**Kick-off: mobile manipulator for machine tending and kitting**

Our customers run small-batch workshops. They want one robot that fetches parts from tables and machines, carries them and sets them down, with people working around it. We will build a self-driving base with a six-axis arm and a parallel gripper, 100 a year.

**Moving**
- Smooth, dry indoor floors. It must slide sideways along a bench without turning first.
- 2.5 m/s on the level, and a 10% ramp fully loaded.
- Passes an 800 mm doorway. The base turns on the spot in a 1,200 mm aisle.
- Eight hours on a charge.

**Handling**
- Arm payload 5 kg at the tool flange, gripper included. Usual parts weigh up to 3 kg and measure up to 80 mm across the grip.
- Picks from above off a 750 mm high table, 400 mm beyond the front of the base.
- 105 kg spread over the deck, which is no higher than 600 mm for loading by hand.

**Interfaces**
- Tool flange to ISO 9409-1-50-4-M6.
- Existing 48 V, 20 A docks touch the front with two contacts, 173 and 197 mm above the floor, on a post 250 mm high. Allow 25 mm of sideways error.

**Safety and service**
- ISO 3691-4 and ISO 10218-1. It must notice a person on any side.
- If power fails, the arm must not fall and the gripper must not let go.
- At most 160 kg, and a workshop hoist must be able to lift it.
- One person changes the battery without lifting more than 25 kg.

**Money and makers**
- Works cost €30,000.
- We are a sheet-metal and machining shop. Dedicated tooling may cost €60,000 in all, and two fitters do the assembly.

**Design reasoning**

**What the brief loads**

Fully loaded, the robot is about 248 kg: 138 budgeted, 105 on the deck and 5 on the arm. A 10% ramp then takes 248 × 9.81 × 0.10 = 243 N. The hardest case for a wheel on a flat floor is the arm stretched out over its corner, with a full deck. I estimate 83 kg there, or about 810 N, so the rollers are sized for 1,200 N.

**Sliding along a bench**

Two driven wheels with castors cannot move sideways. Four steered wheels can, but need eight motors. Four mecanum wheels need four, so they win on cost. The price is a smooth floor.

Each Ø254 wheel has twelve rollers at 45°. A roller covers about 18° either side of its middle and the pitch needs 15°, so the next one lands before the last one leaves. Treads are hard rubber moulded on aluminium cores. Bronze bushes run on Ø10 steel axles, against hardened thrust washers.

The rollers hang between tabs on two laser-cut plates of 4 mm 5052 aluminium, which takes the tight bends. Each tab is bent separately, which is acceptable at 800 plates a year.

**Motors in the wheels, battery between them**

The 190 mm wide battery leaves 39 mm to each chassis wall. That holds a motor's 20 mm plug but no motor, so the 500 W motors sit inside the hubs. Each gives 21 Nm lasting: 4 × 21 / 0.127 = 661 N against the ramp's 243 N. At 226 rpm the robot runs 3.0 m/s.

**A folded chassis**

Our trade and the cost aim both point to sheet steel. A cast base would spend the tooling money, and a tube frame would still need cladding. Two 3 mm sides are welded to a floor, cross ties, a 6 mm bar and two 10 mm bars. Each motor is screwed to an 8 mm aluminium mount on the bench, then bolted on from outside.

The two thick bars run straight out past the deck, and M8 lifting eyes are screwed into them. At 6 mm, two eyes alone would bring the bars past yield. The eyes set the base's width, 640 mm.

The deck is a 2 mm folded box for the electronics. Its lids hang on side screws in welded rails, so the rear one opens with the arm turned forward, still bolted down.

**Where the arm stands**

The upper arm is 425 mm and the forearm 392 mm. With the gripper pointing down at a 750 mm table, the tool's axis reaches 766 mm ahead of the arm's own axis. The foremost cables stand 475 mm ahead of the base's centre. An arm at the centre would reach only 291 mm past them. Standing 192 mm forward it reaches 483 mm, and the rear half of the deck stays clear.

Standing still, it does not tip: the 118 kg base holds down 118 × 0.224 = 26 kg·m about the front axle, against about 9 from the stretched arm.

The arm stands on a 5 mm steel hat bolted through the deck into a lifting bar and the tower end. The lid carries none of it.

**Six joints from two sizes**

At the shoulder, 5 kg at 0.94 m is 46 Nm. The links add an estimated 54 Nm, so it needs about 100 Nm. The large joint gives 120 Nm lasting and 150 Nm peak. The elbow needs about 40 Nm, but shares the module to save patterns and spares.

The three wrist joints give 14 Nm lasting and 28 Nm peak. A 3 kg part at the fingertips asks about 13 Nm of the first wrist joint.

Each module has a frameless motor and a hollow 101:1 strain-wave reducer with a crossed-roller output bearing. A belt or planetary stage would put the cable outside or make the joint longer. The motor's nose reaches into the reducer to shorten the stack.

When power fails, a spring throws a pin into a four-armed star on the motor shaft. The star slips at 240 Nm at the joint, below the 369 Nm the large reducer bears in a stop. The pins need 0.5 W each to stay open.

**Housings, tubes and caps**

Housings and elbow are sand-cast A356, with seats machined afterwards. Die-casting tools for four shapes, at 100 to 300 pieces a year, would eat the tooling money. The caps do get injection moulds, two in all, because they are visible and carry pillars and screw wells.

Links are drawn aluminium tube. Even the 240 Nm of a stop gives only about 13 MPa where the upper tube is bored for its flanges. Cups, cans, hubs and flanges are turned. Spigots and registers have close fits, so they are finished to gauge.

**Holding the part**

One pinion drives two racks, so the jaws close evenly. Each jaw runs on two ball carriages. The pads open to 96 mm and press with 80 N. At a friction of 0.5, two pads hold 80 N against a 3 kg part's 29 N. The servo's power-off brake keeps the grip. Fingers are printed PA12, so a customer's shape needs no tool.

**Power, cables and stops**

The battery holds 48 V × 30 Ah = 1,440 Wh, or 180 W over eight hours. Computer, scanners, router, safety controller and fans take about 70 W of that.

One bus of power and data runs from board to board inside the arm. Two gripper cables run outside under four rubber bands. They are simple to replace, but they limit how far the joints may turn.

Two 270° safety scanners hang at opposite corners, meant to cover all sides together, but they hang too high and the gripper cables cross their view. One stop button is on the nose and one at the tail: with the tail's alone, a person in front would have to walk round the robot to stop it. The charging strips are dead until the dock's own voltage closes their relay.

**Building and servicing it**

Fitters weld and coat the chassis, hang the motors, slide in the battery and drives, then add wheels, deck, panels and lids. Joint modules are built on the bench and joined by radial screws under two thin rings, or by flange screws at the upper tube. The caps go on after the bus is plugged in, and the gripper last. For a battery change the tail cover comes off, the plug is drawn, two screws come out, and the tray slides out, lifted once over its stops.

**Check against the brief**

Three things called for below are not yet in the model: gripper cables held clear of the scanners' view, lower scanners, and safety-rated joint limits.

- Doorway: met, 640 mm over the lifting eyes, with the arm folded inside them.
- Aisle: met, the base sweeps a circle of about 1,010 mm, plugs and cables included.
- Speed and ramp: met on motor ratings, 3.0 m/s and 661 N against 243 N.
- Sideways travel: met, by four driven mecanum wheels.
- Eight hours: to be tested against 180 W average.
- Table reach: met, 483 mm with the fingertips at table height. At 400 mm they can still rise 100 mm above it.
- 5 kg at the flange: met on joint torque. With the full 5 kg centred at the fingertips, the first wrist joint needs about 16 Nm against 14 lasting, so that pose is for short moves only.
- 3 kg parts, 80 mm: met on opening, 96 mm, and on dry grip, 80 N against 29. Torque isn't shown: the wrist's 13 Nm is an estimate, too near its 14, and has to be worked out from weighed wrist and gripper parts. Grip on oily parts is to be tested.
- Deck: met for height, 503 mm and 509 over the hinges. The 105 kg load is to be tested.
- Tool flange: met, four M6 on a 50 mm circle round a Ø31.5 recess.
- Dock: met, the strips are 90 mm long at both heights, so 45 mm either way against 25. The cables ahead of them hang about 290 mm up, above the 250 mm post.
- Power failure: to be tested. The servo's brake keeps the grip and the pins catch the arm, but each joint can turn 90° / 101 = 0.9° first, together up to about 25 mm at the flange. Whether customers can allow that drop has to be asked; if not, the star needs more arms and a faster pin, which now takes 4 ms to drop between them.
- A person on any side: missed. At the front, the two gripper cables hang as low as the scanner heads. Before release it has to be worked out how they are held up clear of the scanners' view, and how far the arm can then turn has to be tried. The heads also hang 279 mm up and look over the 200 mm test body that ISO 3691-4 lays on the floor. They must move below that height, clear of the wheels.
- Standards: missed. The arm has no mechanical stops. Before release it has to be worked out how the arm controller, together with the boards and encoders in the joints, gives safety-rated joint limits, which may cost more. The rest is to be assessed.
- Mass: 138 kg budgeted, to be weighed.
- Hoist: to be tested. If only two eyes carry the 138 kg, each pulls 677 N, 165 mm outside the chassis. That is 112 Nm, which bends the 80 × 10 mm bars at about 108 MPa across their three 6 mm holes, against a yield of 235.
- Battery: met, about 18 kg with its tray.
- Cost and tooling: not costed. Sheet steel, sand castings and two joint sizes serve both. Prices for parts, patterns and moulds, and two fitters' hours for 100 robots a year, have to be worked out.

The wheels have no suspension, and the thrust washers pass 3.2 mm above the floor, less what the tread sinks. Rough floors and debris are out.

design.py (build123d, millimetres) builds the pieces and their assembly, and ends with product, the parts list, where each made piece names the folder of its shop programs. Its other words: bodies: what moves as one, the first standing still; joins: how the copies of a body hold; joints: a tree, each at 0 in the pose drawn; stops: copies that meet at the end of a range; couples: gears, screws, belts and cables; rolls: how it runs on the floor; cables: drawn only; order: each copy with the way it comes from, and how far; show: about six seconds of the product at work; along: threaded on before the wire is fixed; carries: the load of its use; yearly: how many are made in a year; spec: the ratings, loads, sizes and flows of such a product; drives: what moves each axis; tools: tool points with their payload. Part 1 of 5:

FILE: design.py
"""RB-mobile manipulator: a steel base on four mecanum wheels, a six-axis 5 kg arm and a parallel gripper."""

from collections import defaultdict
from functools import cache
from math import acos, ceil, cos, degrees, radians, sin, tan
from types import SimpleNamespace
from typing import NamedTuple

from build123d import *


# ---------------------------------------------------------------- fits and threads
LEAD_IN = 0.5  # chamfer on seats, spigots and bores
SLIP, PILOT = 0.02, 0.06  # least play a side of spigots that locate, H7 on f7, and of those that only guide or are bonded
REGISTER = 0.005  # least play a side of the pilots that centre a wave generator or an encoder ring, H6 on g5
PRESS, JOURNAL_FIT = 0.015, 0.005  # interference a side; of a bearing's rings, k5 and M6
PITCH = {2: 0.4, 2.5: 0.45, 3: 0.5, 4: 0.7, 5: 0.8, 6: 1, 8: 1.25}
M8_FINE = 1  # pitch of the round connectors, IEC 61076-2-104
CLEAR = {2: 2.4, 2.5: 2.9, 3: 3.4, 4: 4.5, 5: 5.5, 6: 6.6, 8: 9}
SINK_M3, SINK_M4 = 6.9, 9.2  # countersinks for ISO 10642
CLINCH = {2.5: (4.2, 6.3, 1.5), 3: (4.2, 6.3, 1.5), 4: (5.4, 7.9, 2), 6: (8.7, 11, 4)}  # self-clinching nuts: hole, body, height
RIVET_HOLE = 4.1

# ---------------------------------------------------------------- wheels
WHEEL_R, WHEEL_HALF = 127, 55
WHEELBASE, TRACK = 448, 446
WHEEL_T, WHEEL_BEND = 4, 4
ROLLERS, ROLLER_ANGLE, ROLLER_CIRCLE = 12, 45, 108
ROLLER_HALF, ROLLER_END_R = 52.8, 13  # the treads are a hard compound of 90 Shore A, which sinks 0.8 under 1200 N
CORE_R, CORE_BORE_R = 10, 6
BUSH_R, BUSH_LENGTH, BUSH_FLANGE_R, BUSH_FLANGE = 7, 12, 9, 2  # 10 x 14 x 12
AXLE_R, AXLE_HALF, AXLE_EDGE = 5, 56, 0.3
AXLE_SHOULDER, AXLE_THREAD = (6, 6), 8  # of the M5 shoulder screws, which pass through the tabs into the axle and locate it
THRUST_BORE, THRUST_T, THRUST_SEAT = 8, 1, 0.9  # a hardened washer on a step at each end of the axle, which the tab clamps; the bush's flange runs on it
TOOTH_TIP, TAB_ROOT, NOTCH_ROOT = 117.5, 87.5, 84
TAB_R, TAB_RIM = 8, 6.5  # a tab's round end, and its edge outside the hole's centre: it stays 4.5 above the floor
HUB_SCREW_R, HUB_SCREW_START = 68, 9
MOTOR_SCREW_R, MOTOR_SCREWS = 41, 6
HUB_R, HUB_WAIST_R, HUB_BORE_R, HUB_FLANGE = 75, 65, 61, 12
HUB_HALF = WHEEL_HALF - WHEEL_T
MOUNT, MOUNT_T, MOUNT_BOLT, MOUNT_SCREW_R, MOUNT_PILOT_R = (124, 112), 8, (52, 46), 33, 20  # its bolts stand clear of the motor's case
MOTOR_PLUG_R, MOTOR_PLUG_LENGTH = 12, 20  # angled, so that the lead rises beside the battery's way out

# ---------------------------------------------------------------- chassis
CHASSIS_T, CHASSIS_HALF, CHASSIS_LOW = 3, 137, 62
CHASSIS_IN = CHASSIS_HALF - CHASSIS_T
FLOOR_TOP = CHASSIS_LOW + CHASSIS_T
FLOOR_END, NOSE_X, TOWER_X = 314, 357, 277
NOSE_LOW, NOSE_HIGH, TOWER_LOW = 86, 226, 255
COVER_T, COVER_SCREW_Y, COVER_SCREW_Z, TOWER_SCREW_Z = 2, 120, 160, 295
LUG_LENGTH, LUG_WIDTH, LUG_T = 24, 30, 6
TIE_X, TIE_Z, TIE_WIDTH, TIE_T = 190, 205, 30, 5  # from side to side over the motor mounts
BAR_T, LIFTING_BAR_T, BAR_X, BAR_WIDTH, MIDDLE_BAR_WIDTH = 6, 10, 165, 50, 60  # any two eyes carry the robot
BAR_ROOT, BAR_TAPER = 80, (145, 245)  # a lifting bar is widest over the chassis
EYE_Y, TAB_END = 302, 315
ANTENNA_AT, ANTENNA_LEAN = (15, 220), 12
CHARGE_PLATE, CHARGE_Z, CHARGE_DRAIN = (104, 70, 10), 176, (-15, -17)
CHARGE_SCREW, CHARGE_LEAD, CHARGE_LEAD_HOLE = (46, 29), 4, 8
STRIP, STRIP_RISE, STRIP_SCREW = (90, 14, 4), (21, -3), 34
BATTERY = (400, 190, 130)
BATTERY_SOCKET, BATTERY_SOCKET_Z, PACK_FUSE, PACK_FUSE_Y = (60, 30, 16), 105, (44, 24, 8), 60  # the shroud round the poles, and the cover of the fuse at the plus pole
BATTERY_PLUG, PLUG_SEAT, POLE, POLE_PITCH = (54, 24, 50), 2, (11, 12), 24  # each pole lies in an insulating sleeve of that size
LATCH, LATCH_CATCH, LATCH_BARB = (12, 1.5), (11, 3, 1.5), 0.6  # the plug's latch: width and thickness; the shroud's catch: place, length and height
LEAD_CLAMP, LEAD_CLAMP_X, LEAD_CLAMP_SCREW, LEAD_PITCH = (14, 54, 14), -141, 21, 9  # holds the battery's leads on the drive shelf
BATTERY_LEADS, LEAD_SQUEEZE = (7, 4, 7), 0.2  # plus, CAN and minus
STRAP_X, STRAP_Y, STRAP_WIDTH, STRAP_PAD = 120, 114, 30, (3, 2)  # the foam pad free and squeezed
SKID_X, SKID_Y, TRAY_SCREW = (-302, 199), 123, (-290, 110)  # the tray slides out at the tail
TRAY_FLANGE, TRAY_HANDLE_Z, TRAY_WING = 83, 74, (13, 47)
TRAY_GUIDE_X, TRAY_GUIDE_T, TRAY_PLAY, TRAY_LEAD_IN = (-300, 160), 5, 0.5, (40, 7)
TRAY_PULL, TRAY_LIFT = 240, 6.5  # drawn out that far, the tray's wings meet two lugs, and are lifted over them
HANDLE_SPAN, HANDLE_HEIGHT, HANDLE_R = 96, 36, 5
SHELF_Z, SHELF, SHELF_T, SHELF_SCREW_X = 213, (300, 184), 6, (-116, -40)
WHEEL_DRIVE, WHEEL_DRIVE_AT = (104, 72, 30), (72, 50)

# ---------------------------------------------------------------- deck
SHEET, DECK_HALF = 2, 275
DECK_REAR, DECK_FRONT, DECK_LOW, DECK_HIGH = -375, 367, 325, 450
DECK_FLOOR = DECK_LOW + SHEET
LID_END, LID_GAP, LID_LOW, LID_TOP, LID_MARGIN = 375, 2, 452.5, 503, 6
LID_SCREW_X, LID_SCREW_Z = (55, 265), 464
RAIL_T, RAIL_OVERHANG, RAIL_LOW, RAIL_HIGH = 5, 10, 430, 474  # clear of the rear lid's swing
LID_PLAY, RAIL_LEAD_IN = 0.5, (1.5, 4)  # a side, between lid and rail
LID_HALF = DECK_HALF + LID_PLAY
LID_HANDLE_Z, STAY_ENDS, STAY_Y = 478, ((-60, 415), (-290, 486)), 262  # on the rear lid; the stay's x and z at the deck and at the lid
STAY_NOTCH, STAY_OPEN = (8, 36), 390  # the lid's inner wall is cut back that far beside the stay, and that high; the stay's latched length
RIVET_X, RIVET_Y = (45, 145, 245, 345), (-250, -150, -50, 50, 150, 250)
HINGE_Y, HINGE_SIZE, HINGE_HOLES = 205, 50, 15
PANEL, PANEL_Z, PANEL_SCREW_Z, WINDOW = (528, 112), 390.5, 47.5, (480, 78)
NAME_PLATE, NAME_PLATE_Z, NAME_RIVET = (127, 36, 1.5), 386, 57
DECK_BOLT_Y, EDGE_BOLT_Y, TOWER_BOLT_X, BAR_BOLT = 118, 258, 255, 28
HATCH, HATCH_X, HATCH_CORNER = (60, 150), -88, 15  # cable way into the chassis
DRIVER_HOLE = 12  # in the deck floor, over each screw of the drive shelf
SCANNER_AT, SCANNER_BODY, SCANNER_HEAD_R, SCANNER_LOW = (305, -215), (102, 102, 100), 47, 279
SCANNER_SCREW_X, SCANNER_SCREW_Z, BRACKET_T = 349, (344, 404), 3
CAMERA, CAMERA_Z = (44, 146, 36), 393
PORT_Y, PORT_Z, PORT_PLATE, PORT_SCREW = 155, 372, 38, 14
ARM_PLUG_Y, ARM_PLUG_Z = 196, 396
NOSE_STOP_Y = 105  # the front stop button, between the camera and the tool port
STAND_X, STAND_LENGTH, STAND_HALF, STAND_FOOT, STAND_T = 192, 160, 98, 134, 5
RIB_X, RIB_T, RIB_WINDOW = 75, 3, 80  # the ribs close the stand's two ends
DOWEL_FLOAT = 1  # a dowel that only clocks stands in a slot, with that much room either way toward the dowel or pilot that locates
ADAPTER_T, ADAPTER_BOLT_R, ADAPTER_BOLTS = 20, 62, 8
CONTROLLER, CONTROLLER_AT = (290, 120, 120), (-62, 190)
COMPUTER, COMPUTER_AT = (190, 120, 65), (-10, -188)
ROUTER, ROUTER_AT = (90, 74, 30), (172, -205)
IMU, IMU_AT = (30, 30, 16), (-85, -96)
CHOPPER, CHOPPER_AT = (110, 60, 40), (-315, -200)
MODULES = {"Branch fuses": (36, 90, 70), "Main fuse": (36, 126, 77), "Contactor": (45, 90, 90), "Precharge relay": (18, 90, 70), "Distribution block": (135, 90, 70), "Safety controller": (45, 90, 95),
           "Charge relay": (23, 90, 70), "Converter 12 V": (32, 90, 95), "Converter 24 V": (40, 90, 95)}  # width, length and height
TERMINAL_STEP, FUSE_PITCH = (15, 22), 17.5  # at each end of a module; of the distribution block's 10 x 38 fuses
MAIN_RAIL = SimpleNamespace(name="DIN rail", at=(-215, -70), length=384, screws=(-170, 0, 170), gap=1,  # EN 60715 35 x 7.5
                            row=("Branch fuses", "Main fuse", "Contactor", "Contactor", "Precharge relay", "Distribution block", "Safety controller"))
SHORT_RAIL = SimpleNamespace(name="Short DIN rail", at=(-12, -10), length=130, screws=(-45, 45), gap=8,  # on the middle bar; air passes between its modules
                             row=("Charge relay", "Converter 12 V", "Converter 24 V"))
POWER_BOARD, POWER_BOARD_AT, POWER_BOARD_HOLES, POWER_BOARD_RISE = (70, 100), (72, 0), (30, 45), 10
POWER_SOCKET = (12, 8, 12)
POWER_OUTPUTS, POWER_PITCH = ("Right fan", "Left fan", "Wheel drives", "Safety controller", "Tool port", "Arm controller"), 14
POWER_SOCKETS = {"24 V in": (-22, 0)} | {name: (22, (k - (len(POWER_OUTPUTS) - 1) / 2) * POWER_PITCH) for k, name in enumerate(POWER_OUTPUTS)}
BOARD_T = 1.6
FAN, FAN_Y, FAN_HOLES = (60, 25), (-195, 115), 25
PANEL_DEVICE_Y = {"Charge socket": -62, "Service port": -24, "Stop button": 20, "Reset button": 62}  # 22 mm holes to IEC 60947-5-1
ISOLATOR_Y, ISOLATOR_FLANGE, ISOLATOR_SCREW, ISOLATOR_BODY = -120, (68, 4), 27, (56, 38)
ISOLATOR_STUDS, STUD_COVER = 32, (22, 16)  # its two M8 studs stand that far apart, each under a cover

# ---------------------------------------------------------------- arm
ARM_X = 192
SHOULDER_Z, SHOULDER_OFFSET, UPPER_ARM, FOREARM = 89.2, 136, 425, 392.3
WRIST_OFFSET, WRIST_LINK, TOOL_REACH = 109.2, 94.7, 82.3
FOREARM_OFFSET = WRIST_OFFSET - WRIST_LINK
POSE = (-48, -31.5, 72, -35.5, 97, -16)  # J1 to J6, from the upright arm
GEAR_RATIO = 101
RING, RING_T = 4, 1.5  # section of a slide ring; with the seal ring beside it, it hides the radial screws
RING_STRETCH, RING_SQUEEZE = 0.02, 0.5  # a seal ring is made that share under its seat, and that much wider than its gap
RING_SLIT = 1.5  # a slide ring is cut through once, to spring over the lip
RADIAL_AT, RADIAL_SUNK, RADIAL_HOLE = 3.9, 0.18, 3.2
PIN_D, PIN_LENGTH, PIN_DEPTH, PIN_SUNK = 3, 10, 6, 0.2  # the dowel that clocks each face from the foot to the tool flange
CUP_PILOT, CAN_SPIGOT, CABLE_TUBE_STEP = 2, 2, 0.5
SHAFT_KEY_FLAT, DISC_T, CLUTCH_PITCH, SPRING_PLAY = 0.4, 0.8, 0.5, 0.1
CAP_SLOPE, CAP_WALL, CAP_BEAD, CAP_DRAFT, GASKET_T = 22, 2, 1.2, 1, 0.8
HEAD, HEAD_ANGLES, HEAD_GAPS = (5, 8), (180, 40), (0.4, 1)  # magnetic and optical read head
MAGNET_LIP, MAGNET_SCREW_ANGLE = 1, 240
PLUG_OUT, PLUG_LEVEL = 1.5, 0.65  # how far the bus plugs stand out of their socket, and at what share of its height
BRAKE_LEAD, BRAKE_LOOP, BRAKE_SOCKET, BRAKE_SOCKET_ANGLE = 1.2, 8, (5, 3.5, 4), 100
STAR_GAP, SOLENOID_FACE, PLUNGER_PLAY = 0.5, 1.5, 0.15  # between the star and the brake block; the solenoid's front wall; the plunger's play a side
WAVE_SPRING, RETAINER_T, RETAINER_NIP, RETAINER_LOBE = (1.5, 2.7), 1.5, 0.15, 3  # the spring fitted and free; the rear bearing stands that much out of its seat
BUSH_SUNK = 2  # the cable tube's bush lies that far inside the motor shaft's end
POST_START, PLATE_SCREW_START, BRAKE_ANGLE, LEAD_ANGLE = 60, 45, 110, 220

LARGE = SimpleNamespace(
    name="Large", r=59, wall=4, mouth=62, neck=66, blend=5, parting=39, cap_top=69, cap_tilt=6, cap_crown=600, cap_edge=7,
    cap_screw=3, cap_screws=(45, 135, 225, 315), boss_r=51.5, boss=4.4,
    cup_r=54.6, lip_r=57.2, seal_ring_t=2.5, spigot_r=51.5, spigot=11, neck_bore=44, radials=20, radial_length=12,
    cup_floor=-58, output=-52, cup_screw=4, cup_screw_length=12, cup_screw_r=38.5, cup_screws=16,
    gear_r=55, race_r=43.5, spline_r=32, ring_low=-40, gear_back=-18, gear_screw=4, gear_screw_length=35, gear_screw_r=51, gear_screws=12, wave=(-48, -39),
    shoulder=(-14, -4), can_r=45.5, can_end=14, stator_r=39, stator_bore=24, stator=(-16, 10), rotor=(-13, 7),
    bearing=(25, 37, 7), bearing_inner_r=14.4, bearing_z=(-24, 14), wave_spring=(0.4, 65), seal=(25, 32, 4), shaft_r=14, shaft_end_r=11, shaft_bore=8,
    nose_seal=(20, 26, 4), tube_bush=(17, 8), tube_r=7.5, tube_bore=6,
    plate_top=21, plate_screw=3, plate_screw_length=12, post_r=39, lead_r=31, lead_slot=(18, 8),
    star=(30, 32), star_root=21, star_tip=24, clutch_r=9.5, nut_flats=27, spring=(40, 20.4, 1), spring_free=2.3, spring_fitted=1.8, springs=1,
    track_r=21.5, disc_top=37.6, magnet=(38.5, 43.5), magnet_r=14.5, head_r=11.25, board=46, board_r=44,
    solenoid=(19, 20), plunger=(8, 12), pin_r=2, pin_stroke=2.5, pull=5, pin_spring=2, solenoid_screw=(2.5, 6, 7),  # screws: thread, length, distance from the pin
    brake_block=(6, 34, 14), block_screw=(3, 20, 13), brake_socket_at=(34, 12),
    core=2.8, pair=2, core_pitch=2.8, plug=5,  # bus cores of 2.5 mm2, the data pair, and the plug on each
    bus_socket=(13, 16, 11), bus_in_r=18, bus_out_r=34, motor_lead=4, motor_socket=(7, 13, 9), bus_pin=3, motor_pin=1.6, bus_amps=(30, 60),
    rated=120, peak=150,  # what the motor gives; the size 25 reducer, 34 long, bears 140 on average, 204 repeatedly and 369 in a stop, its output bearing 258
)
SMALL = SimpleNamespace(
    name="Small", r=38, wall=3.5, mouth=44, neck=WRIST_LINK - 52, blend=3.5, parting=25, cap_top=56, cap_tilt=2, cap_crown=300, cap_edge=7,
    cap_screw=2.5, cap_screws=(60, 180, 300), boss_r=31.8, boss=3.5,
    cup_r=34.7, lip_r=36.2, seal_ring_t=1.5, spigot_r=32, spigot=10, neck_bore=26, radials=6, radial_length=10,
    cup_floor=-41, output=-37, cup_screw=3, cup_screw_length=8, cup_screw_r=22, cup_screws=8,
    gear_r=35, race_r=26.5, spline_r=18, ring_low=-30, gear_back=-13.5, gear_screw=3, gear_screw_length=25, gear_screw_r=32, gear_screws=8, wave=(-34, -27),
    shoulder=(-10.5, -3.5), can_r=27.9, can_end=12, stator_r=22.5, stator_bore=14, stator=(-10, 8), rotor=(-8, 6),
    bearing=(15, 24, 5), bearing_inner_r=8.95, bearing_z=(-17, 12), wave_spring=(0.25, 30), seal=(15, 21, 3), shaft_r=8.5, shaft_end_r=6.75, shaft_bore=5,
    nose_seal=(12, 16, 3), tube_bush=(11, 6), tube_r=4.5, tube_bore=3.25,
    plate_top=17, plate_screw=2.5, plate_screw_length=10, post_r=23.5, lead_r=18, lead_slot=(12, 6),
    star=(24, 25.5), star_root=12, star_tip=14.5, clutch_r=6.5, nut_flats=22, spring=(23.7, 14.3, 0.4), spring_free=0.9, spring_fitted=0.6, springs=2,
    track_r=14, disc_top=30, magnet=(31.5, 36.5), magnet_r=10.5, head_r=8.2, board=39, board_r=27.5,
    solenoid=(15, 13), plunger=(6, 6), pin_r=1.5, pin_stroke=2, pull=3, pin_spring=1, solenoid_screw=(2, 5, 5.5),
    brake_block=(4.5, 28, 11), block_screw=(2.5, 16, 10.5), brake_socket_at=(21.5, 10.5),
    core=2.2, pair=1.5, core_pitch=2, plug=3.4,  # bus cores of 1.5 mm2
    bus_socket=(8, 11, 7), bus_in_r=11, bus_out_r=21, motor_lead=2.5, motor_socket=(5, 9, 6), bus_pin=1.4, motor_pin=1.1, bus_amps=(15, 30),
    rated=14, peak=28,  # the size 14 reducer, 23.5 long, bears 14 on average, 36 repeatedly and 70 in a stop; the motor would give 21
)
FOOT_R, FOOT_T, FOOT_BOLT_R, FOOT_SLOT, FOOT_SLOT_ANGLE = 74.5, 8, 66, 10, 45
FOOT_HEIGHT = SHOULDER_Z - LARGE.mouth - 2 * RING
FLANGE_FACE, FLANGE_T, FLANGE_COLLAR, FLANGE_PILOT, FLANGE_SCREW_R, FLANGE_SCREWS = 68, 6, 4, 3, 50.5, 12
TUBE_R, TUBE_BORE_R, TUBE_SEAT_R, TUBE_SEAT = 43, 39, 39.5, 32  # bore and bonded seats
TUBE_START = FLANGE_FACE + FLANGE_T + FLANGE_COLLAR
TUBE_LENGTH = UPPER_ARM - 2 * TUBE_START
ELBOW_FACE, ELBOW_RISE = LARGE.neck - FOREARM_OFFSET, 60
FOREARM_R, FOREARM_BORE_R, FOREARM_SEAT = 37.5, 31.5, 36  # the bonded spigot in its root takes the elbow's moment
FOREARM_LENGTH = FOREARM - ELBOW_RISE - SMALL.neck
TOOL_LENGTH = TOOL_REACH - SMALL.mouth - 2 * RING
TOOL_FACE_R, TOOL_STEP, TOOL_RECESS_R, TOOL_BOLT_R, TOOL_SOCKET_Z = 31.5, 6.5, 15.75, 25, 9  # ISO 9409-1-50-4-M6
TOOL_FLOOR, TOOL_BOARD_R, TOOL_POST_R, TOOL_BOARD_RISE = 14, 24, 20, 10
TOOL_IO_SOCKET, TOOL_IO_R, TOOL_LEAD = (10, 6, 5), 15, 2.5
BAND_WIDTH, BAND_T, TOOL_CABLE = 7, 2, 4
UPPER_BANDS, FOREARM_BANDS, BAND_TURN = (161, 306), (135, 329), Rot(0, 0, -35)

# ---------------------------------------------------------------- gripper, z from the tool flange
COUPLER_R, COUPLER_T = 37.5, 10
DRIVE_CASE, DRIVE_CASE_BORE_R, TIE_SCREW = (64, 44, 65), 19, (27, 10)
CASE_CORNER, CASE_FOOT, CASE_SCREW = 6, 6, (10, 29)  # beside the block, so that the gripper comes off whole
BLOCK, BLOCK_Z, FACE_T = (140, 48, 40.5), COUPLER_T + DRIVE_CASE[2], 1.5
BLOCK_TOP = BLOCK_Z + BLOCK[2]
BLOCK_POCKET, BLOCK_FLOOR, BLOCK_CORNER, FACE_SCREW = (131, 42), 7, 4.5, (67, 20.5)
GREASE_HOLE, GREASE_AT, FACE_SEAM = 2, (10, 20), (0.5, 0.3)
END_FIELD, END_FIELD_CORNER, END_FIELD_Z = (40, 24, 0.5), 3, 98  # sunk in each end of the block
SERVO_R, SERVO_LENGTH, SERVO_SCREW_R = 16, 62, 13
MODULE, PINION_TEETH, PINION_Z, PINION_HUB, SHAFT_FLAT = 0.5, 20, (84.5, 92), (13.5, 19.5), 2.5
PINION_R = MODULE * PINION_TEETH / 2
RACK_X, RACK_BACK, RACK_Z, RACK_SCREW_X, RACK_PIN_X = (-6, 64), 12, (85.5, 92.5), (20, 58), (7, 45)
GUIDE_Z, GUIDE_LENGTH, GUIDE_PITCH = 103.8, 120, 20  # rail MGNR9T
CARRIAGE, CARRIAGE_HOLES, CARRIAGE_X = (28.9, 8, 20), (5, 7.5), (7, 45)  # two MGN9C a jaw
BLADE_Y, BLADE_T, BLADE_X = 11, 5, (-3, 64)
JAW_X, JAW_Z = (48, 69), (118, 132)
JAW_POST, POST_CORNER, POST_PLAY = (12, 32), 2, 0.15  # the square post that a finger sits over
FINGER_ROWS = ((132, 21, 27), (178, 21, 27), (194, 15, 18), (226, 15, 18))  # z, thickness, width
PAD, PAD_Z, PAD_PROUD = (26, 12, 2), 211, 0.5  # rubber, let into each fingertip
GRIPPER_SOCKET_Z = (48, 65)


# ================================================================ features
class Holes(NamedTuple):
    """Like holes. The z axis of each place points out of the mouth. kind: clear, reamed, slot (for a dowel, along x), tapped (through) or blind (tapped)."""

    places: list
    d: float
    depth: float
    kind: str = "clear"
    sink: float = 0
    counterbore: tuple = ()
    nut: float = 0
    fine: float = 0

    @property
    def pitch(self):
        return self.fine or PITCH[self.d]


def clinched(places, thread, t):
    """Holes in sheet, each with a self-clinching nut behind it."""
    return Holes(places, CLINCH[thread][0], t, nut=thread)


UNDER = Rot(180, 0, 0)
DOWNWARD = (Align.CENTER, Align.CENTER, Align.MAX)
UPWARD = (Align.CENTER, Align.CENTER, Align.MIN)


def circle_of(r, z, count, start=0, turn=Location()):
    return [Rot(0, 0, start + 360 * k / count) * Pos(r, 0, z) * turn for k in range(count)]


def spots(points, z, turn=Location()):
    return [Pos(x, y, z) * turn for x, y in points]


def corners(x, y):
    return [(x, y), (-x, y), (-x, -y), (x, -y)]


def frame(origin, z, x):
    return Plane(origin, x_dir=x, z_dir=z).location


def radial_places(shoulder, j, r):
    """The radial screws of a spigot whose shoulder lies at z = 0 of that frame."""
    return [shoulder * p for p in circle_of(r, RADIAL_AT, j.radials, 180 / j.radials, Rot(0, 90, 0))]


def radial_pin(shoulder, r):
    return shoulder * Pos(r, 0, RADIAL_AT) * Rot(0, 90, 0)


def spigot_holes(shoulder, j):
    """For the radial screws, and for the pin that clocks the spigot."""
    wall = j.spigot_r - j.neck_bore + 0.5
    return [Holes(radial_places(shoulder, j, j.spigot_r), 3, wall, "tapped"), Holes([radial_pin(shoulder, j.spigot_r)], PIN_D, wall, "reamed")]


def lip_holes(shoulder, j):
    return Holes(radial_places(shoulder, j, j.lip_r), RADIAL_HOLE, j.lip_r - j.spigot_r + 0.5, sink=6.72 + 2 * RADIAL_SUNK)


LIP_SLOT = (RADIAL_AT + 0.5, PIN_D + 2 * SLIP)  # to the centre of its round end, and its width


def lip_slot(shoulder, j):
    """Open at the lip's end, for the spigot's pin. It is cut inward from outside the lip."""
    with BuildSketch(Plane(shoulder * Pos(j.lip_r + 1, 0) * Rot(0, -90, 0))) as slot:
        SlotCenterToCenter(2 * LIP_SLOT[0], LIP_SLOT[1])
    return slot.sketch


def profile(*points, broken=LEAD_IN):
    """Half the section of a round piece, as (radius, z), with its outer edges chamfered."""
    turn = lambda a, b, c: (b[0] - a[0]) * (c[1] - b[1]) - (b[1] - a[1]) * (c[0] - b[0])
    if sum(turn(points[0], a, b) for a, b in zip(points[1:], points[2:])) < 0:
        points = points[::-1]
    outline = []
    for before, corner, after in zip(points[-1:] + points[:-1], points, points[1:] + points[:1]):
        legs = [Vector(before) - Vector(corner), Vector(after) - Vector(corner)]
        square = abs(legs[0].dot(legs[1])) < 1e-6 and turn(before, corner, after) > 0
        if broken and square and corner[0] > 0 and min(leg.length for leg in legs) > 2.2 * broken:
            outline += [tuple(Vector(corner) + leg.normalized() * broken)[:2] for leg in legs]
        else:
            outline.append(corner)
    with BuildSketch(Plane.XZ) as section:
        Polygon(*outline)
    return section.sketch


def sleeve(inner, outer, low, high, broken=LEAD_IN):
    return profile((inner, low), (outer, low), (outer, high), (inner, high), broken=broken)


def folded(plane, t, *points):
    """The section of bent sheet, inner radius t. The points follow one face; the metal lies to their left."""
    line = [Vector(p) for p in points]
    ways = [(b - a).normalized() for a, b in zip(line, line[1:])]
    left = [Vector(-w.Y, w.X) for w in ways]
    other = [p + (a + b) * (t / (1 + a.dot(b))) for p, a, b in zip(line, left[:1] + left, left + left[-1:])]
    with BuildSketch(plane) as section:
        Polygon(*line, *other[::-1])
        for k, (a, b) in enumerate(zip(ways, ways[1:]), 1):
            for point, radius in zip((line[k], other[k]), (2 * t, t) if a.cross(b).Z > 0 else (t, 2 * t)):
                fillet(section.vertices().sort_by_distance(point)[0], radius)
    return section.sketch


def dowel_slot(h):
    with BuildPart() as slot:
        with BuildSketch():
            SlotCenterToCenter(2 * DOWEL_FLOAT, h.d)
        extrude(amount=-h.depth)
    return slot.part.solid()


def drill(*patterns):
    """Cuts these holes into the part that is being built."""
    for h in patterns:
        r = h.d / 2
        mouth = [(h.sink / 2 + 0.3, 0.3), (r, r - h.sink / 2)] if h.sink else [(r, 0)]
        if h.counterbore:
            mouth = [(h.counterbore[0] / 2, 0), (h.counterbore[0] / 2, -h.counterbore[1]), (r, -h.counterbore[1])]
        bottom = [(r, -h.depth), (0, -h.depth)]
        if h.kind == "blind":
            core, drilled = r - h.pitch / 2, h.depth + 2 * h.pitch
            bottom = [(r, -h.depth), (core, -h.depth), (core, -drilled), (0, -drilled - 0.6 * core)]
        cutter = dowel_slot(h) if h.kind == "slot" else Solid.revolve(profile((0, mouth[0][1]), *mouth, *bottom, broken=0).face(), 360, Axis.Z)
        add([place * cutter for place in h.places], mode=Mode.SUBTRACT)


def turned(section, *holes):
    """A round piece from its half section, with its holes."""
    with BuildPart() as piece:
        revolve(section, Axis.Z)
        drill(*holes)
    return piece.part


def flat_plate(length, width, t, corner, *holes):
    with BuildPart() as plate:
        with BuildSketch():
            RectangleRounded(length, width, corner)
        extrude(amount=t)
        drill(*holes)
    return plate.part


def threads(*patterns):
    """The tapped holes of a bought unit."""
    return [{"male": False, "d": h.d, "pitch": h.pitch, "from": list(p.position), "to": list((p * Pos(0, 0, -h.depth)).position)} for h in patterns for p in h.places]


def thread(male, d, pitch, start, end):
    return {"male": male, "d": d, "pitch": pitch, "from": [0, 0, start], "to": [0, 0, end]}


# ================================================================ wheels, z outward along the axle
def hub_holes(z, start, turn=Location(), **how):
    return Holes(circle_of(HUB_SCREW_R, z, ROLLERS, start, turn), **how)


def touching(start, centre, r, side):
    """Where a line from that point touches the circle."""
    reach = Vector(start) - Vector(centre)
    return Vector(centre) + (reach.normalized() * r).rotate(Axis.Z, -side * degrees(acos(r / reach.length)))


def wheel_plate(hand, inner):
    """A toothed plate; each tooth carries a tab, bent square to its roller. Hand 1: the tabs point clockwise."""
    lean, outer_r = radians(ROLLER_ANGLE), WHEEL_BEND + WHEEL_T
    to_hole = (WHEEL_HALF - (AXLE_HALF + WHEEL_T) * cos(lean)) / sin(lean) - outer_r * tan(lean / 2)
    bend_y = (to_hole * cos(lean) + outer_r * sin(lean)) - (AXLE_HALF + WHEEL_T) * sin(lean)
    tip, end = TOOTH_TIP, (ROLLER_CIRCLE + TAB_RIM - TAB_R, -to_hole)
    tooth = [(NOTCH_ROOT, bend_y + 3), (TAB_ROOT, bend_y + 3), (TAB_ROOT, bend_y), (tip, bend_y), (tip, bend_y + 2)]
    bend = Axis((0, bend_y, WHEEL_HALF - outer_r), (1, 0, 0))
    tab_plane = Plane(Pos(bend.position) * Rot(ROLLER_ANGLE, 0, 0) * Pos(0, 0, outer_r))
    with BuildPart() as tab:
        with BuildSketch(Plane.XZ.offset(-bend_y)):
            with Locations((TAB_ROOT, HUB_HALF)):
                Rectangle(tip - TAB_ROOT, WHEEL_T, align=Align.MIN)
        revolve(axis=bend, revolution_arc=ROLLER_ANGLE)
        with BuildSketch(tab_plane):
            with BuildLine():
                outer, inner_edge = touching((tip, 0), end, TAB_R, 1), touching((TAB_ROOT + 2.5, -9), end, TAB_R, -1)
                Polyline(outer, (tip, 0), (TAB_ROOT, 0), (TAB_ROOT + 2.5, -9), inner_edge)
                ThreePointArc(inner_edge, (end[0], end[1] - TAB_R), outer)
            make_face()
            with Locations((ROLLER_CIRCLE, -to_hole)):
                Circle(AXLE_SHOULDER[0] / 2 + 0.05, mode=Mode.SUBTRACT)
        extrude(amount=-WHEEL_T)
    with BuildPart() as plate:
        with BuildSketch(Plane.XY.offset(HUB_HALF)) as star:
            Polygon(*[Vector(p).rotate(Axis.Z, 360 * k / ROLLERS) for k in range(ROLLERS) for p in tooth])
            fillet([v for v in star.vertices() if Vector(v).length < Vector(tooth[1]).length + 0.1], 1.5)
            with PolarLocations(HUB_SCREW_R, ROLLERS, -HUB_SCREW_START if inner else HUB_SCREW_START):
                Circle(CLEAR[5] / 2, mode=Mode.SUBTRACT)
            if inner:
                Circle(HUB_BORE_R + 0.5, mode=Mode.SUBTRACT)
            else:
                with PolarLocations(MOTOR_SCREW_R, MOTOR_SCREWS, HUB_SCREW_START + 180 / ROLLERS):
                    Circle(CLEAR[6] / 2, mode=Mode.SUBTRACT)
        extrude(amount=WHEEL_T)
        with PolarLocations(0, ROLLERS):
            add(tab.part)
        if hand < 0:
            mirror(about=Plane.XZ, mode=Mode.REPLACE)
    return plate.part


def make_right_outer_plate():
    return wheel_plate(1, inner=False)


def make_right_inner_plate():
    return wheel_plate(1, inner=True)


def make_left_outer_plate():
    return wheel_plate(-1, inner=False)


def make_left_inner_plate():
    return wheel_plate(-1, inner=True)


HUB_HOLES = [hub_holes(HUB_HALF, 0, d=5, depth=HUB_FLANGE, kind="tapped"), hub_holes(-HUB_HALF, 0, UNDER, d=5, depth=HUB_FLANGE, kind="tapped")]


def make_wheel_hub():
    waist = HUB_HALF - HUB_FLANGE
    half = [(HUB_WAIST_R, waist), (HUB_R, waist), (HUB_R, HUB_HALF - LEAD_IN), (HUB_R - LEAD_IN, HUB_HALF), (HUB_BORE_R + LEAD_IN, HUB_HALF), (HUB_BORE_R, HUB_HALF - LEAD_IN)]
    return turned(profile(*half, *[(r, -z) for r, z in half[::-1]], broken=0), *HUB_HOLES)


def make_roller_core():
    seat = ROLLER_HALF - BUSH_LENGTH
    half = [(CORE_R, ROLLER_HALF), (BUSH_R + LEAD_IN, ROLLER_HALF), (BUSH_R, ROLLER_HALF - LEAD_IN), (BUSH_R, seat), (CORE_BORE_R, seat)]
    return turned(profile(*half, *[(r, -z) for r, z in half[::-1]], broken=0))


def make_roller_tread():
    with BuildPart() as tread:
        with BuildSketch(Plane.XZ):
            with BuildLine():
                ThreePointArc((ROLLER_END_R, -ROLLER_HALF), (WHEEL_R - ROLLER_CIRCLE, 0), (ROLLER_END_R, ROLLER_HALF))
                Polyline((ROLLER_END_R, ROLLER_HALF), (CORE_R, ROLLER_HALF), (CORE_R, -ROLLER_HALF), (ROLLER_END_R, -ROLLER_HALF))
            make_face()
        revolve(axis=Axis.Z)
    return tread.part


def both_ends(z):
    return [Pos(0, 0, z), UNDER * Pos(0, 0, z)]


AXLE_END = AXLE_HALF - THRUST_T + THRUST_SEAT
AXLE_HOLES = Holes(both_ends(AXLE_END), 5, AXLE_SHOULDER[1] - WHEEL_T + AXLE_THREAD + 1, "blind", counterbore=(AXLE_SHOULDER[0], AXLE_SHOULDER[1] - WHEEL_T + 0.5))


def make_roller_axle():
    seat, shoulder = THRUST_BORE / 2 + PRESS, AXLE_HALF - THRUST_T
    half = [(AXLE_R, shoulder), (seat, shoulder), (seat, AXLE_END), (0, AXLE_END)]
    return turned(profile(*half, *[(r, -z) for r, z in half[::-1]], broken=AXLE_EDGE), AXLE_HOLES)


def make_thrust_washer():
    return turned(sleeve(THRUST_BORE / 2, BUSH_FLANGE_R, 0, THRUST_T, broken=0))


def make_roller_bush():
    bore, outside = AXLE_R + 0.03, BUSH_R + PRESS
    return turned(profile((bore, BUSH_FLANGE), (BUSH_FLANGE_R, BUSH_FLANGE), (BUSH_FLANGE_R, 0), (outside, 0), (outside, BUSH_FLANGE - BUSH_LENGTH), (bore, BUSH_FLANGE - BUSH_LENGTH), broken=0))


MOTOR_FACE = CHASSIS_HALF + MOUNT_T - TRACK / 2
MOTOR_FLANGE_HOLES = Holes(circle_of(MOUNT_SCREW_R, MOTOR_FACE, MOTOR_SCREWS, 0, UNDER), 6, 12, "blind")
MOTOR_CASE_HOLES = Holes(circle_of(MOTOR_SCREW_R, HUB_HALF, MOTOR_SCREWS), 6, 11, "blind")


def make_wheel_motor_stator():
    pilot = MOTOR_FACE - CHASSIS_T - MOUNT_T
    plug = pilot - MOTOR_PLUG_LENGTH
    return turned(profile((0, plug), (MOTOR_PLUG_R, plug), (MOTOR_PLUG_R, pilot), (MOUNT_PILOT_R, pilot), (MOUNT_PILOT_R, MOTOR_FACE), (45, MOTOR_FACE), (45, MOTOR_FACE + 18), (25, MOTOR_FACE + 18),
                          (25, -39.95), (52, -39.95), (52, 33.95), (0, 33.95)), MOTOR_FLANGE_HOLES)


def make_wheel_motor_case():
    r = HUB_BORE_R - PILOT
    return turned(profile((0, HUB_HALF), (r, HUB_HALF), (r, -HUB_HALF), (25.03, -HUB_HALF), (25.03, -40), (54, -40), (54, 34), (0, 34)), MOTOR_CASE_HOLES)


# ================================================================ chassis
AXLE_CENTRES = [(-WHEELBASE / 2, WHEEL_R), (WHEELBASE / 2, WHEEL_R)]
MOUNT_BOLTS = [(x + dx, y + dy) for x, y in AXLE_CENTRES for dx, dy in corners(*MOUNT_BOLT)]


def motor_holes(t, centres, screw_hole):
    """For a wheel motor's pilot, and for its screws or their heads."""
    return [Holes([Pos(x, y) * p for x, y in centres for p in circle_of(MOUNT_SCREW_R, t, MOTOR_SCREWS)], screw_hole, t), Holes(spots(centres, t), 2 * MOUNT_PILOT_R + 0.3, t)]


def make_chassis_side():
    """Its y is the height above the floor."""
    half = [(FLOOR_END, CHASSIS_LOW), (NOSE_X, NOSE_LOW), (NOSE_X, NOSE_HIGH), (TOWER_X, TOWER_LOW), (TOWER_X, DECK_LOW)]
    with BuildPart() as side:
        with BuildSketch() as outline:
            Polygon(*half, *[(-x, y) for x, y in half[::-1]])
            fillet([v for v in outline.vertices() if abs(v.X) == NOSE_X], 2 * COVER_T)
            for x, width, t in ((-BAR_X, BAR_ROOT, LIFTING_BAR_T), (0, MIDDLE_BAR_WIDTH, BAR_T), (BAR_X, BAR_ROOT, LIFTING_BAR_T)):
                with Locations((x, DECK_LOW)):
                    Rectangle(width + 0.4, 2 * t, mode=Mode.SUBTRACT)
        extrude(amount=CHASSIS_T)
        drill(*motor_holes(CHASSIS_T, AXLE_CENTRES, 11.5), clinched(spots(MOUNT_BOLTS, CHASSIS_T), 6, CHASSIS_T), Holes(spots([ANTENNA_AT], CHASSIS_T), 6.5, CHASSIS_T))
    return side.part


def make_motor_mount():
    """It is screwed to its motor on the bench, then bolted to the chassis from outside."""
    return flat_plate(*MOUNT, MOUNT_T, 10, *motor_holes(MOUNT_T, [(0, 0)], CLEAR[6]), Holes(spots(corners(*MOUNT_BOLT), MOUNT_T), CLEAR[6], MOUNT_T))


TRAY_SCREWS = [(TRAY_SCREW[0], side * TRAY_SCREW[1]) for side in (-1, 1)]
FLOOR_HOLES = clinched(spots(TRAY_SCREWS, CHASSIS_T), 6, CHASSIS_T)


def make_chassis_floor():
    return flat_plate(2 * FLOOR_END - 4, 2 * CHASSIS_IN, CHASSIS_T, 1, FLOOR_HOLES)


TOWER_HOLES = clinched(spots([(TOWER_BOLT_X - TOWER_X, y) for y in (-DECK_BOLT_Y, DECK_BOLT_Y)], 0), 6, CHASSIS_T)
TOWER_SCREWS = Holes([frame((0, y, TOWER_SCREW_Z - DECK_LOW), (1, 0, 0), (0, 1, 0)) for y in (-COVER_SCREW_Y, COVER_SCREW_Y)], CLEAR[5], CHASSIS_T)  # they hold it on two lugs for welding, and stay


def make_tower_end():
    with BuildPart() as end:
        extrude(folded(Plane.XZ, CHASSIS_T, (0, TOWER_LOW - 2 - DECK_LOW), (0, 0), (TOWER_BOLT_X - TOWER_X - 14, 0)), CHASSIS_IN, both=True)
        drill(TOWER_HOLES, TOWER_SCREWS)
    return end.part


LUG_HOLE = Holes(spots([(0, COVER_SCREW_Y - CHASSIS_IN + LUG_LENGTH / 2)], LUG_T), 5, LUG_T, "tapped")


def make_lug():
    return flat_plate(LUG_WIDTH, LUG_LENGTH, LUG_T, 1, LUG_HOLE)


def make_cross_tie():
    return flat_plate(TIE_WIDTH, 2 * CHASSIS_IN, TIE_T, 1)


def make_tray_guide():
    """Lies in the corner of floor and side; its y runs from the side inward."""
    (rear, front), width = TRAY_GUIDE_X, CHASSIS_IN - SKID_Y - TRAY_PLAY
    with BuildPart() as guide:
        with BuildSketch():
            Polygon((rear, 0), (front, 0), (front, width), (rear + TRAY_LEAD_IN[0], width), (rear, width - TRAY_LEAD_IN[1]))
        extrude(amount=TRAY_GUIDE_T / 2, both=True)
    return guide.part


EDGE_BOLTS = [(0, -EDGE_BOLT_Y), (0, EDGE_BOLT_Y)]
MAIN_RAIL_SCREWS, SHORT_RAIL_SCREWS = [[(rail.at[0], rail.at[1] + y) for y in rail.screws] for rail in (MAIN_RAIL, SHORT_RAIL)]
MIDDLE_BAR_HOLES = [Holes(spots(EDGE_BOLTS, 0), 6, BAR_T, "tapped"), Holes(spots(SHORT_RAIL_SCREWS, 0), 4, BAR_T, "tapped")]
LIFTING_BAR_HOLES = [Holes(spots(EDGE_BOLTS + corners(BAR_BOLT, DECK_BOLT_Y), 0), 6, LIFTING_BAR_T, "tapped"), Holes(spots([(0, -DECK_BOLT_Y), (0, DECK_BOLT_Y)], 0), 6, LIFTING_BAR_T, "reamed")]
EYE_HOLES = Holes(spots([(0, -EYE_Y), (0, EYE_Y)], 0), 8, LIFTING_BAR_T, "tapped")


def make_lifting_bar():
    edge = [(BAR_WIDTH / 2, -TAB_END), (BAR_WIDTH / 2, -BAR_TAPER[1]), (BAR_ROOT / 2, -BAR_TAPER[0]), (BAR_ROOT / 2, BAR_TAPER[0]), (BAR_WIDTH / 2, BAR_TAPER[1]), (BAR_WIDTH / 2, TAB_END)]
    with BuildPart() as bar:
        with BuildSketch():
            Polygon(*edge, *[(-x, -y) for x, y in edge])
        extrude(amount=-LIFTING_BAR_T)
        chamfer([e for e in bar.edges().filter_by(Axis.Z) if abs(e.center().Y) > TAB_END - 1], 8)
        drill(*LIFTING_BAR_HOLES, EYE_HOLES)
    return bar.part


def make_middle_bar():
    with BuildPart() as bar:
        with BuildSketch():
            RectangleRounded(MIDDLE_BAR_WIDTH, 2 * DECK_HALF, 2)
        extrude(amount=-BAR_T)
        drill(*MIDDLE_BAR_HOLES)
    return bar.part


NOSE_FACE = frame((NOSE_X, 0, 0), (1, 0, 0), (0, 1, 0))  # x across the robot, y the height
CHARGE_SCREWS = corners(*CHARGE_SCREW)
COVER_SCREWS = [NOSE_FACE * Pos(y, COVER_SCREW_Z) for y in (-COVER_SCREW_Y, COVER_SCREW_Y)]


def end_cover(*holes):
    with BuildPart() as cover:
        line = (FLOOR_END + 0.5, CHASSIS_LOW + 0.3), (NOSE_X, NOSE_LOW), (NOSE_X, NOSE_HIGH), (TOWER_X + 1.2, TOWER_LOW - 0.4)
        extrude(folded(Plane.XZ, COVER_T, *line), CHASSIS_IN - 0.4, both=True)
        drill(Holes(COVER_SCREWS, CLEAR[5], COVER_T), *holes)
    return cover.part


def make_nose_cover():
    plate = NOSE_FACE * Pos(0, CHARGE_Z)
    return end_cover(Holes([plate * Pos(x, y) for x, y in CHARGE_SCREWS], CLEAR[3], COVER_T), Holes([plate * Pos(0, y) for y in STRIP_RISE], CHARGE_LEAD_HOLE, COVER_T))


def make_tail_cover():
    return end_cover()


CHARGE_HOLES = [
    Holes(spots(CHARGE_SCREWS, 0, UNDER), 3, 7, "blind"),  # blind, so that the plate stays whole between these screws and the strips
    Holes(spots([(x, y) for x in (-STRIP_SCREW, STRIP_SCREW) for y in STRIP_RISE], CHARGE_PLATE[2]), 3, CHARGE_PLATE[2], "tapped"),
    Holes(spots([(0, y) for y in STRIP_RISE], CHARGE_PLATE[2]), CHARGE_LEAD_HOLE, CHARGE_PLATE[2]),
    Holes(spots([CHARGE_DRAIN], CHARGE_PLATE[2]), 5, CHARGE_PLATE[2]),
]
STRIP_HOLES = Holes(spots([(-STRIP_SCREW, 0), (STRIP_SCREW, 0)], STRIP[2]), CLEAR[3], STRIP[2], sink=SINK_M3)


def make_charging_plate():
    return flat_plate(*CHARGE_PLATE, 2, *CHARGE_HOLES)


def make_charging_strip():
    with BuildPart() as strip:
        with BuildSketch():
            SlotOverall(*STRIP[:2])
        extrude(amount=STRIP[2])
        drill(STRIP_HOLES)
    return strip.part


def make_lead_bush():
    """Lines the hole for a charging strip's lead."""
    bore, outside = CHARGE_LEAD / 2 + 0.2, CHARGE_LEAD_HOLE / 2 + 0.1
    return turned(profile((bore, -9), (outside, -9), (outside, 0), (outside + 1.5, 0), (outside + 1.5, 1), (bore, 1), broken=0))


HANDLE_FEET = [(-HANDLE_SPAN / 2, 0), (HANDLE_SPAN / 2, 0)]
HANDLE_THREADS = Holes(spots(HANDLE_FEET, 0, UNDER), 4, 8, "blind")


def make_handle():
    half, top = HANDLE_SPAN / 2, HANDLE_HEIGHT - HANDLE_R
    with BuildPart() as handle:
        with BuildLine(Plane.XZ) as bow:
            FilletPolyline((-half, 0), (-half, top), (half, top), (half, 0), radius=2.5 * HANDLE_R)
        with BuildSketch():
            with Locations(HANDLE_FEET[0]):
                Circle(HANDLE_R)
        sweep(path=bow.line)
        drill(HANDLE_THREADS)
    return handle.part


def handle_holes(place):
    return Holes([place * Pos(foot) for foot in HANDLE_FEET], CLEAR[4], SHEET)


TRAY_END = BATTERY[0] / 2 + 2 * SHEET + 0.5
TRAY_HANDLES = [frame((end * TRAY_END, 0, TRAY_HANDLE_Z), (end, 0, 0), (0, 1, 0)) for end in (-1, 1)]


def make_battery_tray():
    with BuildPart() as tray:
        extrude(folded(Plane.XZ, SHEET, (-TRAY_END, TRAY_FLANGE), (-TRAY_END, 0), (TRAY_END, 0), (TRAY_END, TRAY_FLANGE)), BATTERY[1] / 2 - 4, both=True)
        with BuildSketch(Plane.YZ.offset(TRAY_END)):
            with Locations((0, sum(TRAY_WING) / 2)):
                RectangleRounded(2 * (SKID_Y - 1), TRAY_WING[1] - TRAY_WING[0], 2)
        extrude(amount=-SHEET)
        with BuildSketch():
            Rectangle(2 * SKID_X[1], 2 * SKID_Y)
            with Locations(*[((SKID_X[0] - STRAP_X) / 2, y) for _, y in TRAY_SCREWS]):
                RectangleRounded(-SKID_X[0] - STRAP_X, 2 * (SKID_Y - TRAY_SCREW[1]), 5)
        extrude(amount=SHEET)
        drill(Holes(spots(corners(STRAP_X, STRAP_Y), SHEET), 5, SHEET), Holes(spots(TRAY_SCREWS, SHEET), CLEAR[6], SHEET), *map(handle_holes, TRAY_HANDLES))
    return tray.part


STRAP_HEIGHT = BATTERY[2] + STRAP_PAD[1]


def make_strap_pad():
    return flat_plate(STRAP_WIDTH, BATTERY[1] - 20, STRAP_PAD[0], 1)

def make_battery_strap():
    half = [(SKID_Y, 0), (BATTERY[1] / 2 + 0.5, 0), (BATTERY[1] / 2 + 0.5, STRAP_HEIGHT)]
    with BuildPart() as strap:
        extrude(folded(Plane.YZ, SHEET, *[(-y, z) for y, z in half], *half[::-1]), STRAP_WIDTH / 2, both=True)
        drill(Holes(spots([(0, -STRAP_Y), (0, STRAP_Y)], SHEET), CLEAR[5], SHEET))
    return strap.part


BATTERY_PORT = frame((-BATTERY[0] / 2, 0, BATTERY_SOCKET_Z), (-1, 0, 0), (0, -1, 0))  # z toward the tail, y up


def make_battery():
    """Its poles lie sunk in a touch-safe socket, behind the pack's own fuse."""
    with BuildPart() as pack:
        Box(*BATTERY, align=UPWARD)
        fillet(pack.edges().filter_by(Axis.X), 4)
        with Locations(BATTERY_PORT):
            Box(*BATTERY_SOCKET, align=UPWARD)
            with Locations((PACK_FUSE_Y, 0)):
                Box(*PACK_FUSE, align=UPWARD)
            with Locations((0, BATTERY_SOCKET[1] / 2, LATCH_CATCH[0])):
                Box(LATCH[0], LATCH_CATCH[2], LATCH_CATCH[1], align=(Align.CENTER, Align.MIN, Align.MIN))
            with Locations((0, 0, PLUG_SEAT)):
                Box(BATTERY_PLUG[0] + 0.4, BATTERY_PLUG[1] + 0.4, BATTERY_SOCKET[2], align=UPWARD, mode=Mode.SUBTRACT)
                with GridLocations(POLE_PITCH, 1, 2, 1):
                    Cylinder(POLE[0] / 2, POLE[1], align=UPWARD)
    return pack.part


def make_battery_plug():
    """In the socket's frame. It is unlatched and drawn at the open tail, before the tray is pulled out."""
    back, under = PLUG_SEAT + BATTERY_PLUG[2], BATTERY_SOCKET[1] / 2 + LATCH_CATCH[2] + 0.2
    top, hook, barb, root = under + LATCH[1], LATCH_CATCH[0] - 0.1, under - 0.2 - LATCH_BARB, BATTERY_PLUG[1] / 2
    with BuildPart() as plug:
        with BuildSketch(Plane.XY.offset(PLUG_SEAT)):
            RectangleRounded(*BATTERY_PLUG[:2], 2)
        extrude(amount=BATTERY_PLUG[2])
        with BuildSketch(Plane.YZ):
            Polygon((root, back - 8), (under, back - 8), (under, hook), (barb, hook), (barb, hook - 1), (under, hook - 4), (top, hook - 4), (top, back - 4), (root, back - 4))
        extrude(amount=LATCH[0] / 2, both=True)
        drill(Holes(spots([(-POLE_PITCH / 2, 0), (POLE_PITCH / 2, 0)], PLUG_SEAT, UNDER), POLE[0] + 0.2, POLE[1] + 1))
    return plug.part


LEAD_CLAMP_SCREWS = [(0, -LEAD_CLAMP_SCREW), (0, LEAD_CLAMP_SCREW)]


def make_lead_clamp():
    length, width, height = LEAD_CLAMP
    bores = [Holes([frame((length / 2, k * LEAD_PITCH, height / 2), (1, 0, 0), (0, 1, 0))], d - LEAD_SQUEEZE, length) for k, d in enumerate(BATTERY_LEADS, -1)]
    return flat_plate(*LEAD_CLAMP, 2, *bores, Holes(spots(LEAD_CLAMP_SCREWS, height), CLEAR[4], height))


def ears(size):
    """Where the two screws of a flanged unit stand."""
    return [(-size[0] / 2 - 7, 0), (size[0] / 2 + 7, 0)]


def flanged_unit(size, fins=0):
    """A cased electronic unit on a mounting flange."""
    with BuildPart() as unit:
        Box(*size, align=UPWARD)
        fillet(unit.edges().filter_by(Axis.Z), 3)
        Box(size[0] + 26, size[1] / 2, SHEET, align=UPWARD)
        if fins:
            with Locations((0, 0, size[2])), GridLocations(1, size[1] / (fins + 1), 1, fins):
                Box(size[0], size[1] / (fins + 1) / 2, 12, mode=Mode.SUBTRACT)
        drill(Holes(spots(ears(size), SHEET), CLEAR[4], SHEET))
    return unit.part


DRIVE_PLACES = spots(corners(*WHEEL_DRIVE_AT), SHELF_T)
DRIVE_SCREWS, LEAD_CLAMP_PLACE = [p * Pos(ear) for p in DRIVE_PLACES for ear in ears(WHEEL_DRIVE)], Pos(LEAD_CLAMP_X, 0, SHELF_T)
SHELF_HOLES = Holes(DRIVE_SCREWS + [LEAD_CLAMP_PLACE * Pos(p) for p in LEAD_CLAMP_SCREWS], 4, SHELF_T, "tapped")
SHELF_SCREWS = [(x, side * COVER_SCREW_Y) for x in SHELF_SCREW_X for side in (-1, 1)]


def make_drive_shelf():
    """Spreads the wheel drives' heat; it slides out at the tail."""
    with BuildPart() as shelf:
        with BuildSketch() as outline:
            Rectangle(*SHELF)
            with Locations(*[(x, 0) for x in SHELF_SCREW_X]):
                Rectangle(LUG_WIDTH, 2 * (COVER_SCREW_Y + 9))
            fillet(outline.vertices(), 6)
        extrude(amount=SHELF_T)
        drill(SHELF_HOLES, Holes(spots(SHELF_SCREWS, SHELF_T), CLEAR[5], SHELF_T))
    return shelf.part


def make_antenna():
    """A bulkhead socket along z, and the swivel whip that hangs from it."""
    with BuildPart() as antenna:
        revolve(profile((0, -9), (3, -9), (3, 0), (5, 0), (5, 6), (4, 6), (4, 10), (6, 10), (6, 28), (0, 28), broken=0), Axis.Z)
        with Locations((0, 0, 30)):
            Sphere(6.5)
            with Locations(Rot(90, 0, 0)):
                Cone(5.5, 4, 158, align=UPWARD)
    return antenna.part


def make_eye_bolt():
    with BuildPart() as bolt:
        revolve(profile((0, -13), (4, -13), (4, 0), (10, 0), (10, 3), (7, 6), (0, 6), broken=0), Axis.Z)
        with Locations((0, 0, 18.5)):
            Torus(14, 4, rotation=(0, 90, 0))
    return bolt.part


# ================================================================ deck; its pieces keep the robot's x and y
def pan(rear, front, half, depth):
    """Sheet folded up on four sides, with reliefs under its closed corners."""
    back = 2 * SHEET + 1
    with BuildPart() as box:
        extrude(folded(Plane.YZ.offset(rear + back), SHEET, (-half, depth), (-half, 0), (half, 0), (half, depth)), front - rear - 2 * back, dir=(1, 0, 0))
        extrude(folded(Plane.XZ, SHEET, (rear, depth), (rear, 0), (front, 0), (front, depth)), half - back, both=True)
        with Locations(*[((rear + front) / 2, side * (half - SHEET / 2), back) for side in (-1, 1)]):
            Box(front - rear, SHEET, depth - back, align=UPWARD)
        with Locations((rear + SHEET / 2, 0, back), (front - SHEET / 2, 0, back)):
            Box(SHEET, 2 * (half - SHEET - 0.7), depth - back, align=UPWARD)
    return box.part


def on_side(side, x, z, half=DECK_HALF):
    """A place on the outside of the deck or lid, with y up."""
    return frame((x, side * half, z), (0, side, 0), (-side, 0, 0))


NOSE_PANEL = frame((DECK_FRONT, 0, PANEL_Z), (1, 0, 0), (0, 1, 0))
REAR_PANEL = frame((DECK_REAR, 0, PANEL_Z), (-1, 0, 0), (0, -1, 0))
PANEL_SCREWS = [(x, side * PANEL_SCREW_Z) for x in RIVET_Y for side in (-1, 1)]
STAND_BOLTS = [(x, side * DECK_BOLT_Y) for x in (BAR_X - BAR_BOLT, BAR_X + BAR_BOLT, TOWER_BOLT_X) for side in (-1, 1)]
STAND_DOWELS = [(BAR_X, side * DECK_BOLT_Y) for side in (-1, 1)]
TAIL_BOLTS = [(-TOWER_BOLT_X, side * DECK_BOLT_Y) for side in (-1, 1)]
DECK_BOLTS = [(x, side * y) for x, y in ((-BAR_X - BAR_BOLT, DECK_BOLT_Y), (BAR_BOLT - BAR_X, DECK_BOLT_Y), (-BAR_X, EDGE_BOLT_Y), (0, EDGE_BOLT_Y), (BAR_X, EDGE_BOLT_Y)) for side in (-1, 1)]
HALF_TURNS = [Location(), Rot(0, 0, 180)]
SCANNER_SCREWS = [turn * on_side(-1, SCANNER_SCREW_X, z) for turn in HALF_TURNS for z in SCANNER_SCREW_Z]
NAME_PLACES = [on_side(side, 0, NAME_PLATE_Z) for side in (-1, 1)]
UNITS = {"Arm controller": (CONTROLLER, Pos(CONTROLLER_AT)), "Computer": (COMPUTER, Pos(COMPUTER_AT)), "Router": (ROUTER, Pos(ROUTER_AT)), "Inertial unit": (IMU, Pos(IMU_AT)),
         "Brake chopper": (CHOPPER, Pos(CHOPPER_AT) * Rot(0, 0, 90))}
STAY_SCREWS = [on_side(1, *end, half) for end, half in zip(STAY_ENDS, (DECK_HALF, LID_HALF))]
LID_HANDLE = frame((-LID_END, 0, LID_HANDLE_Z), (-1, 0, 0), (0, 1, 0))
POWER_POSTS = [Pos(POWER_BOARD_AT) * Pos(p) for p in corners(*POWER_BOARD_HOLES)]
TO_DECK = Pos(0, 0, -DECK_LOW)
DECK_HOLES = [
    clinched([Pos(0, 0, SHEET) * place * Pos(ear) for size, place in UNITS.values() for ear in ears(size)] + spots(MAIN_RAIL_SCREWS, SHEET), 4, SHEET),
    clinched([Pos(0, 0, SHEET) * p for p in POWER_POSTS], 2.5, SHEET),
    *[clinched([TO_DECK * panel * Pos(p) for p in PANEL_SCREWS], 4, SHEET) for panel in (NOSE_PANEL, REAR_PANEL)],
]


def make_deck_box():
    with BuildPart() as deck:
        add(pan(DECK_REAR, DECK_FRONT, DECK_HALF, DECK_HIGH - DECK_LOW))
        with BuildSketch(*[Plane(TO_DECK * panel) for panel in (NOSE_PANEL, REAR_PANEL)]):
            RectangleRounded(*WINDOW, 5)
        extrude(amount=-SHEET, mode=Mode.SUBTRACT)
        with BuildSketch():
            with Locations((HATCH_X, 0)):
                RectangleRounded(*HATCH, HATCH_CORNER)
            with Locations(*[turn * Pos(SCANNER_AT) for turn in HALF_TURNS]):
                Circle(SCANNER_HEAD_R + 0.5)
        extrude(amount=SHEET, mode=Mode.SUBTRACT)
        drill(*DECK_HOLES, Holes(spots(DECK_BOLTS + TAIL_BOLTS + STAND_BOLTS, SHEET), CLEAR[6], SHEET), Holes([TO_DECK * p for p in SCANNER_SCREWS], CLEAR[3], SHEET),
              Holes(spots(STAND_DOWELS, SHEET), CLEAR[8], SHEET), Holes([TO_DECK * STAY_SCREWS[0]], CLEAR[5], SHEET), Holes(spots(SHORT_RAIL_SCREWS, SHEET), CLEAR[4], SHEET),
              Holes(spots(SHELF_SCREWS, SHEET), DRIVER_HOLE, SHEET), Holes([TO_DECK * p * Pos(x, 0) for p in NAME_PLACES for x in (-NAME_RIVET, NAME_RIVET)], RIVET_HOLE, SHEET))
    return deck.part
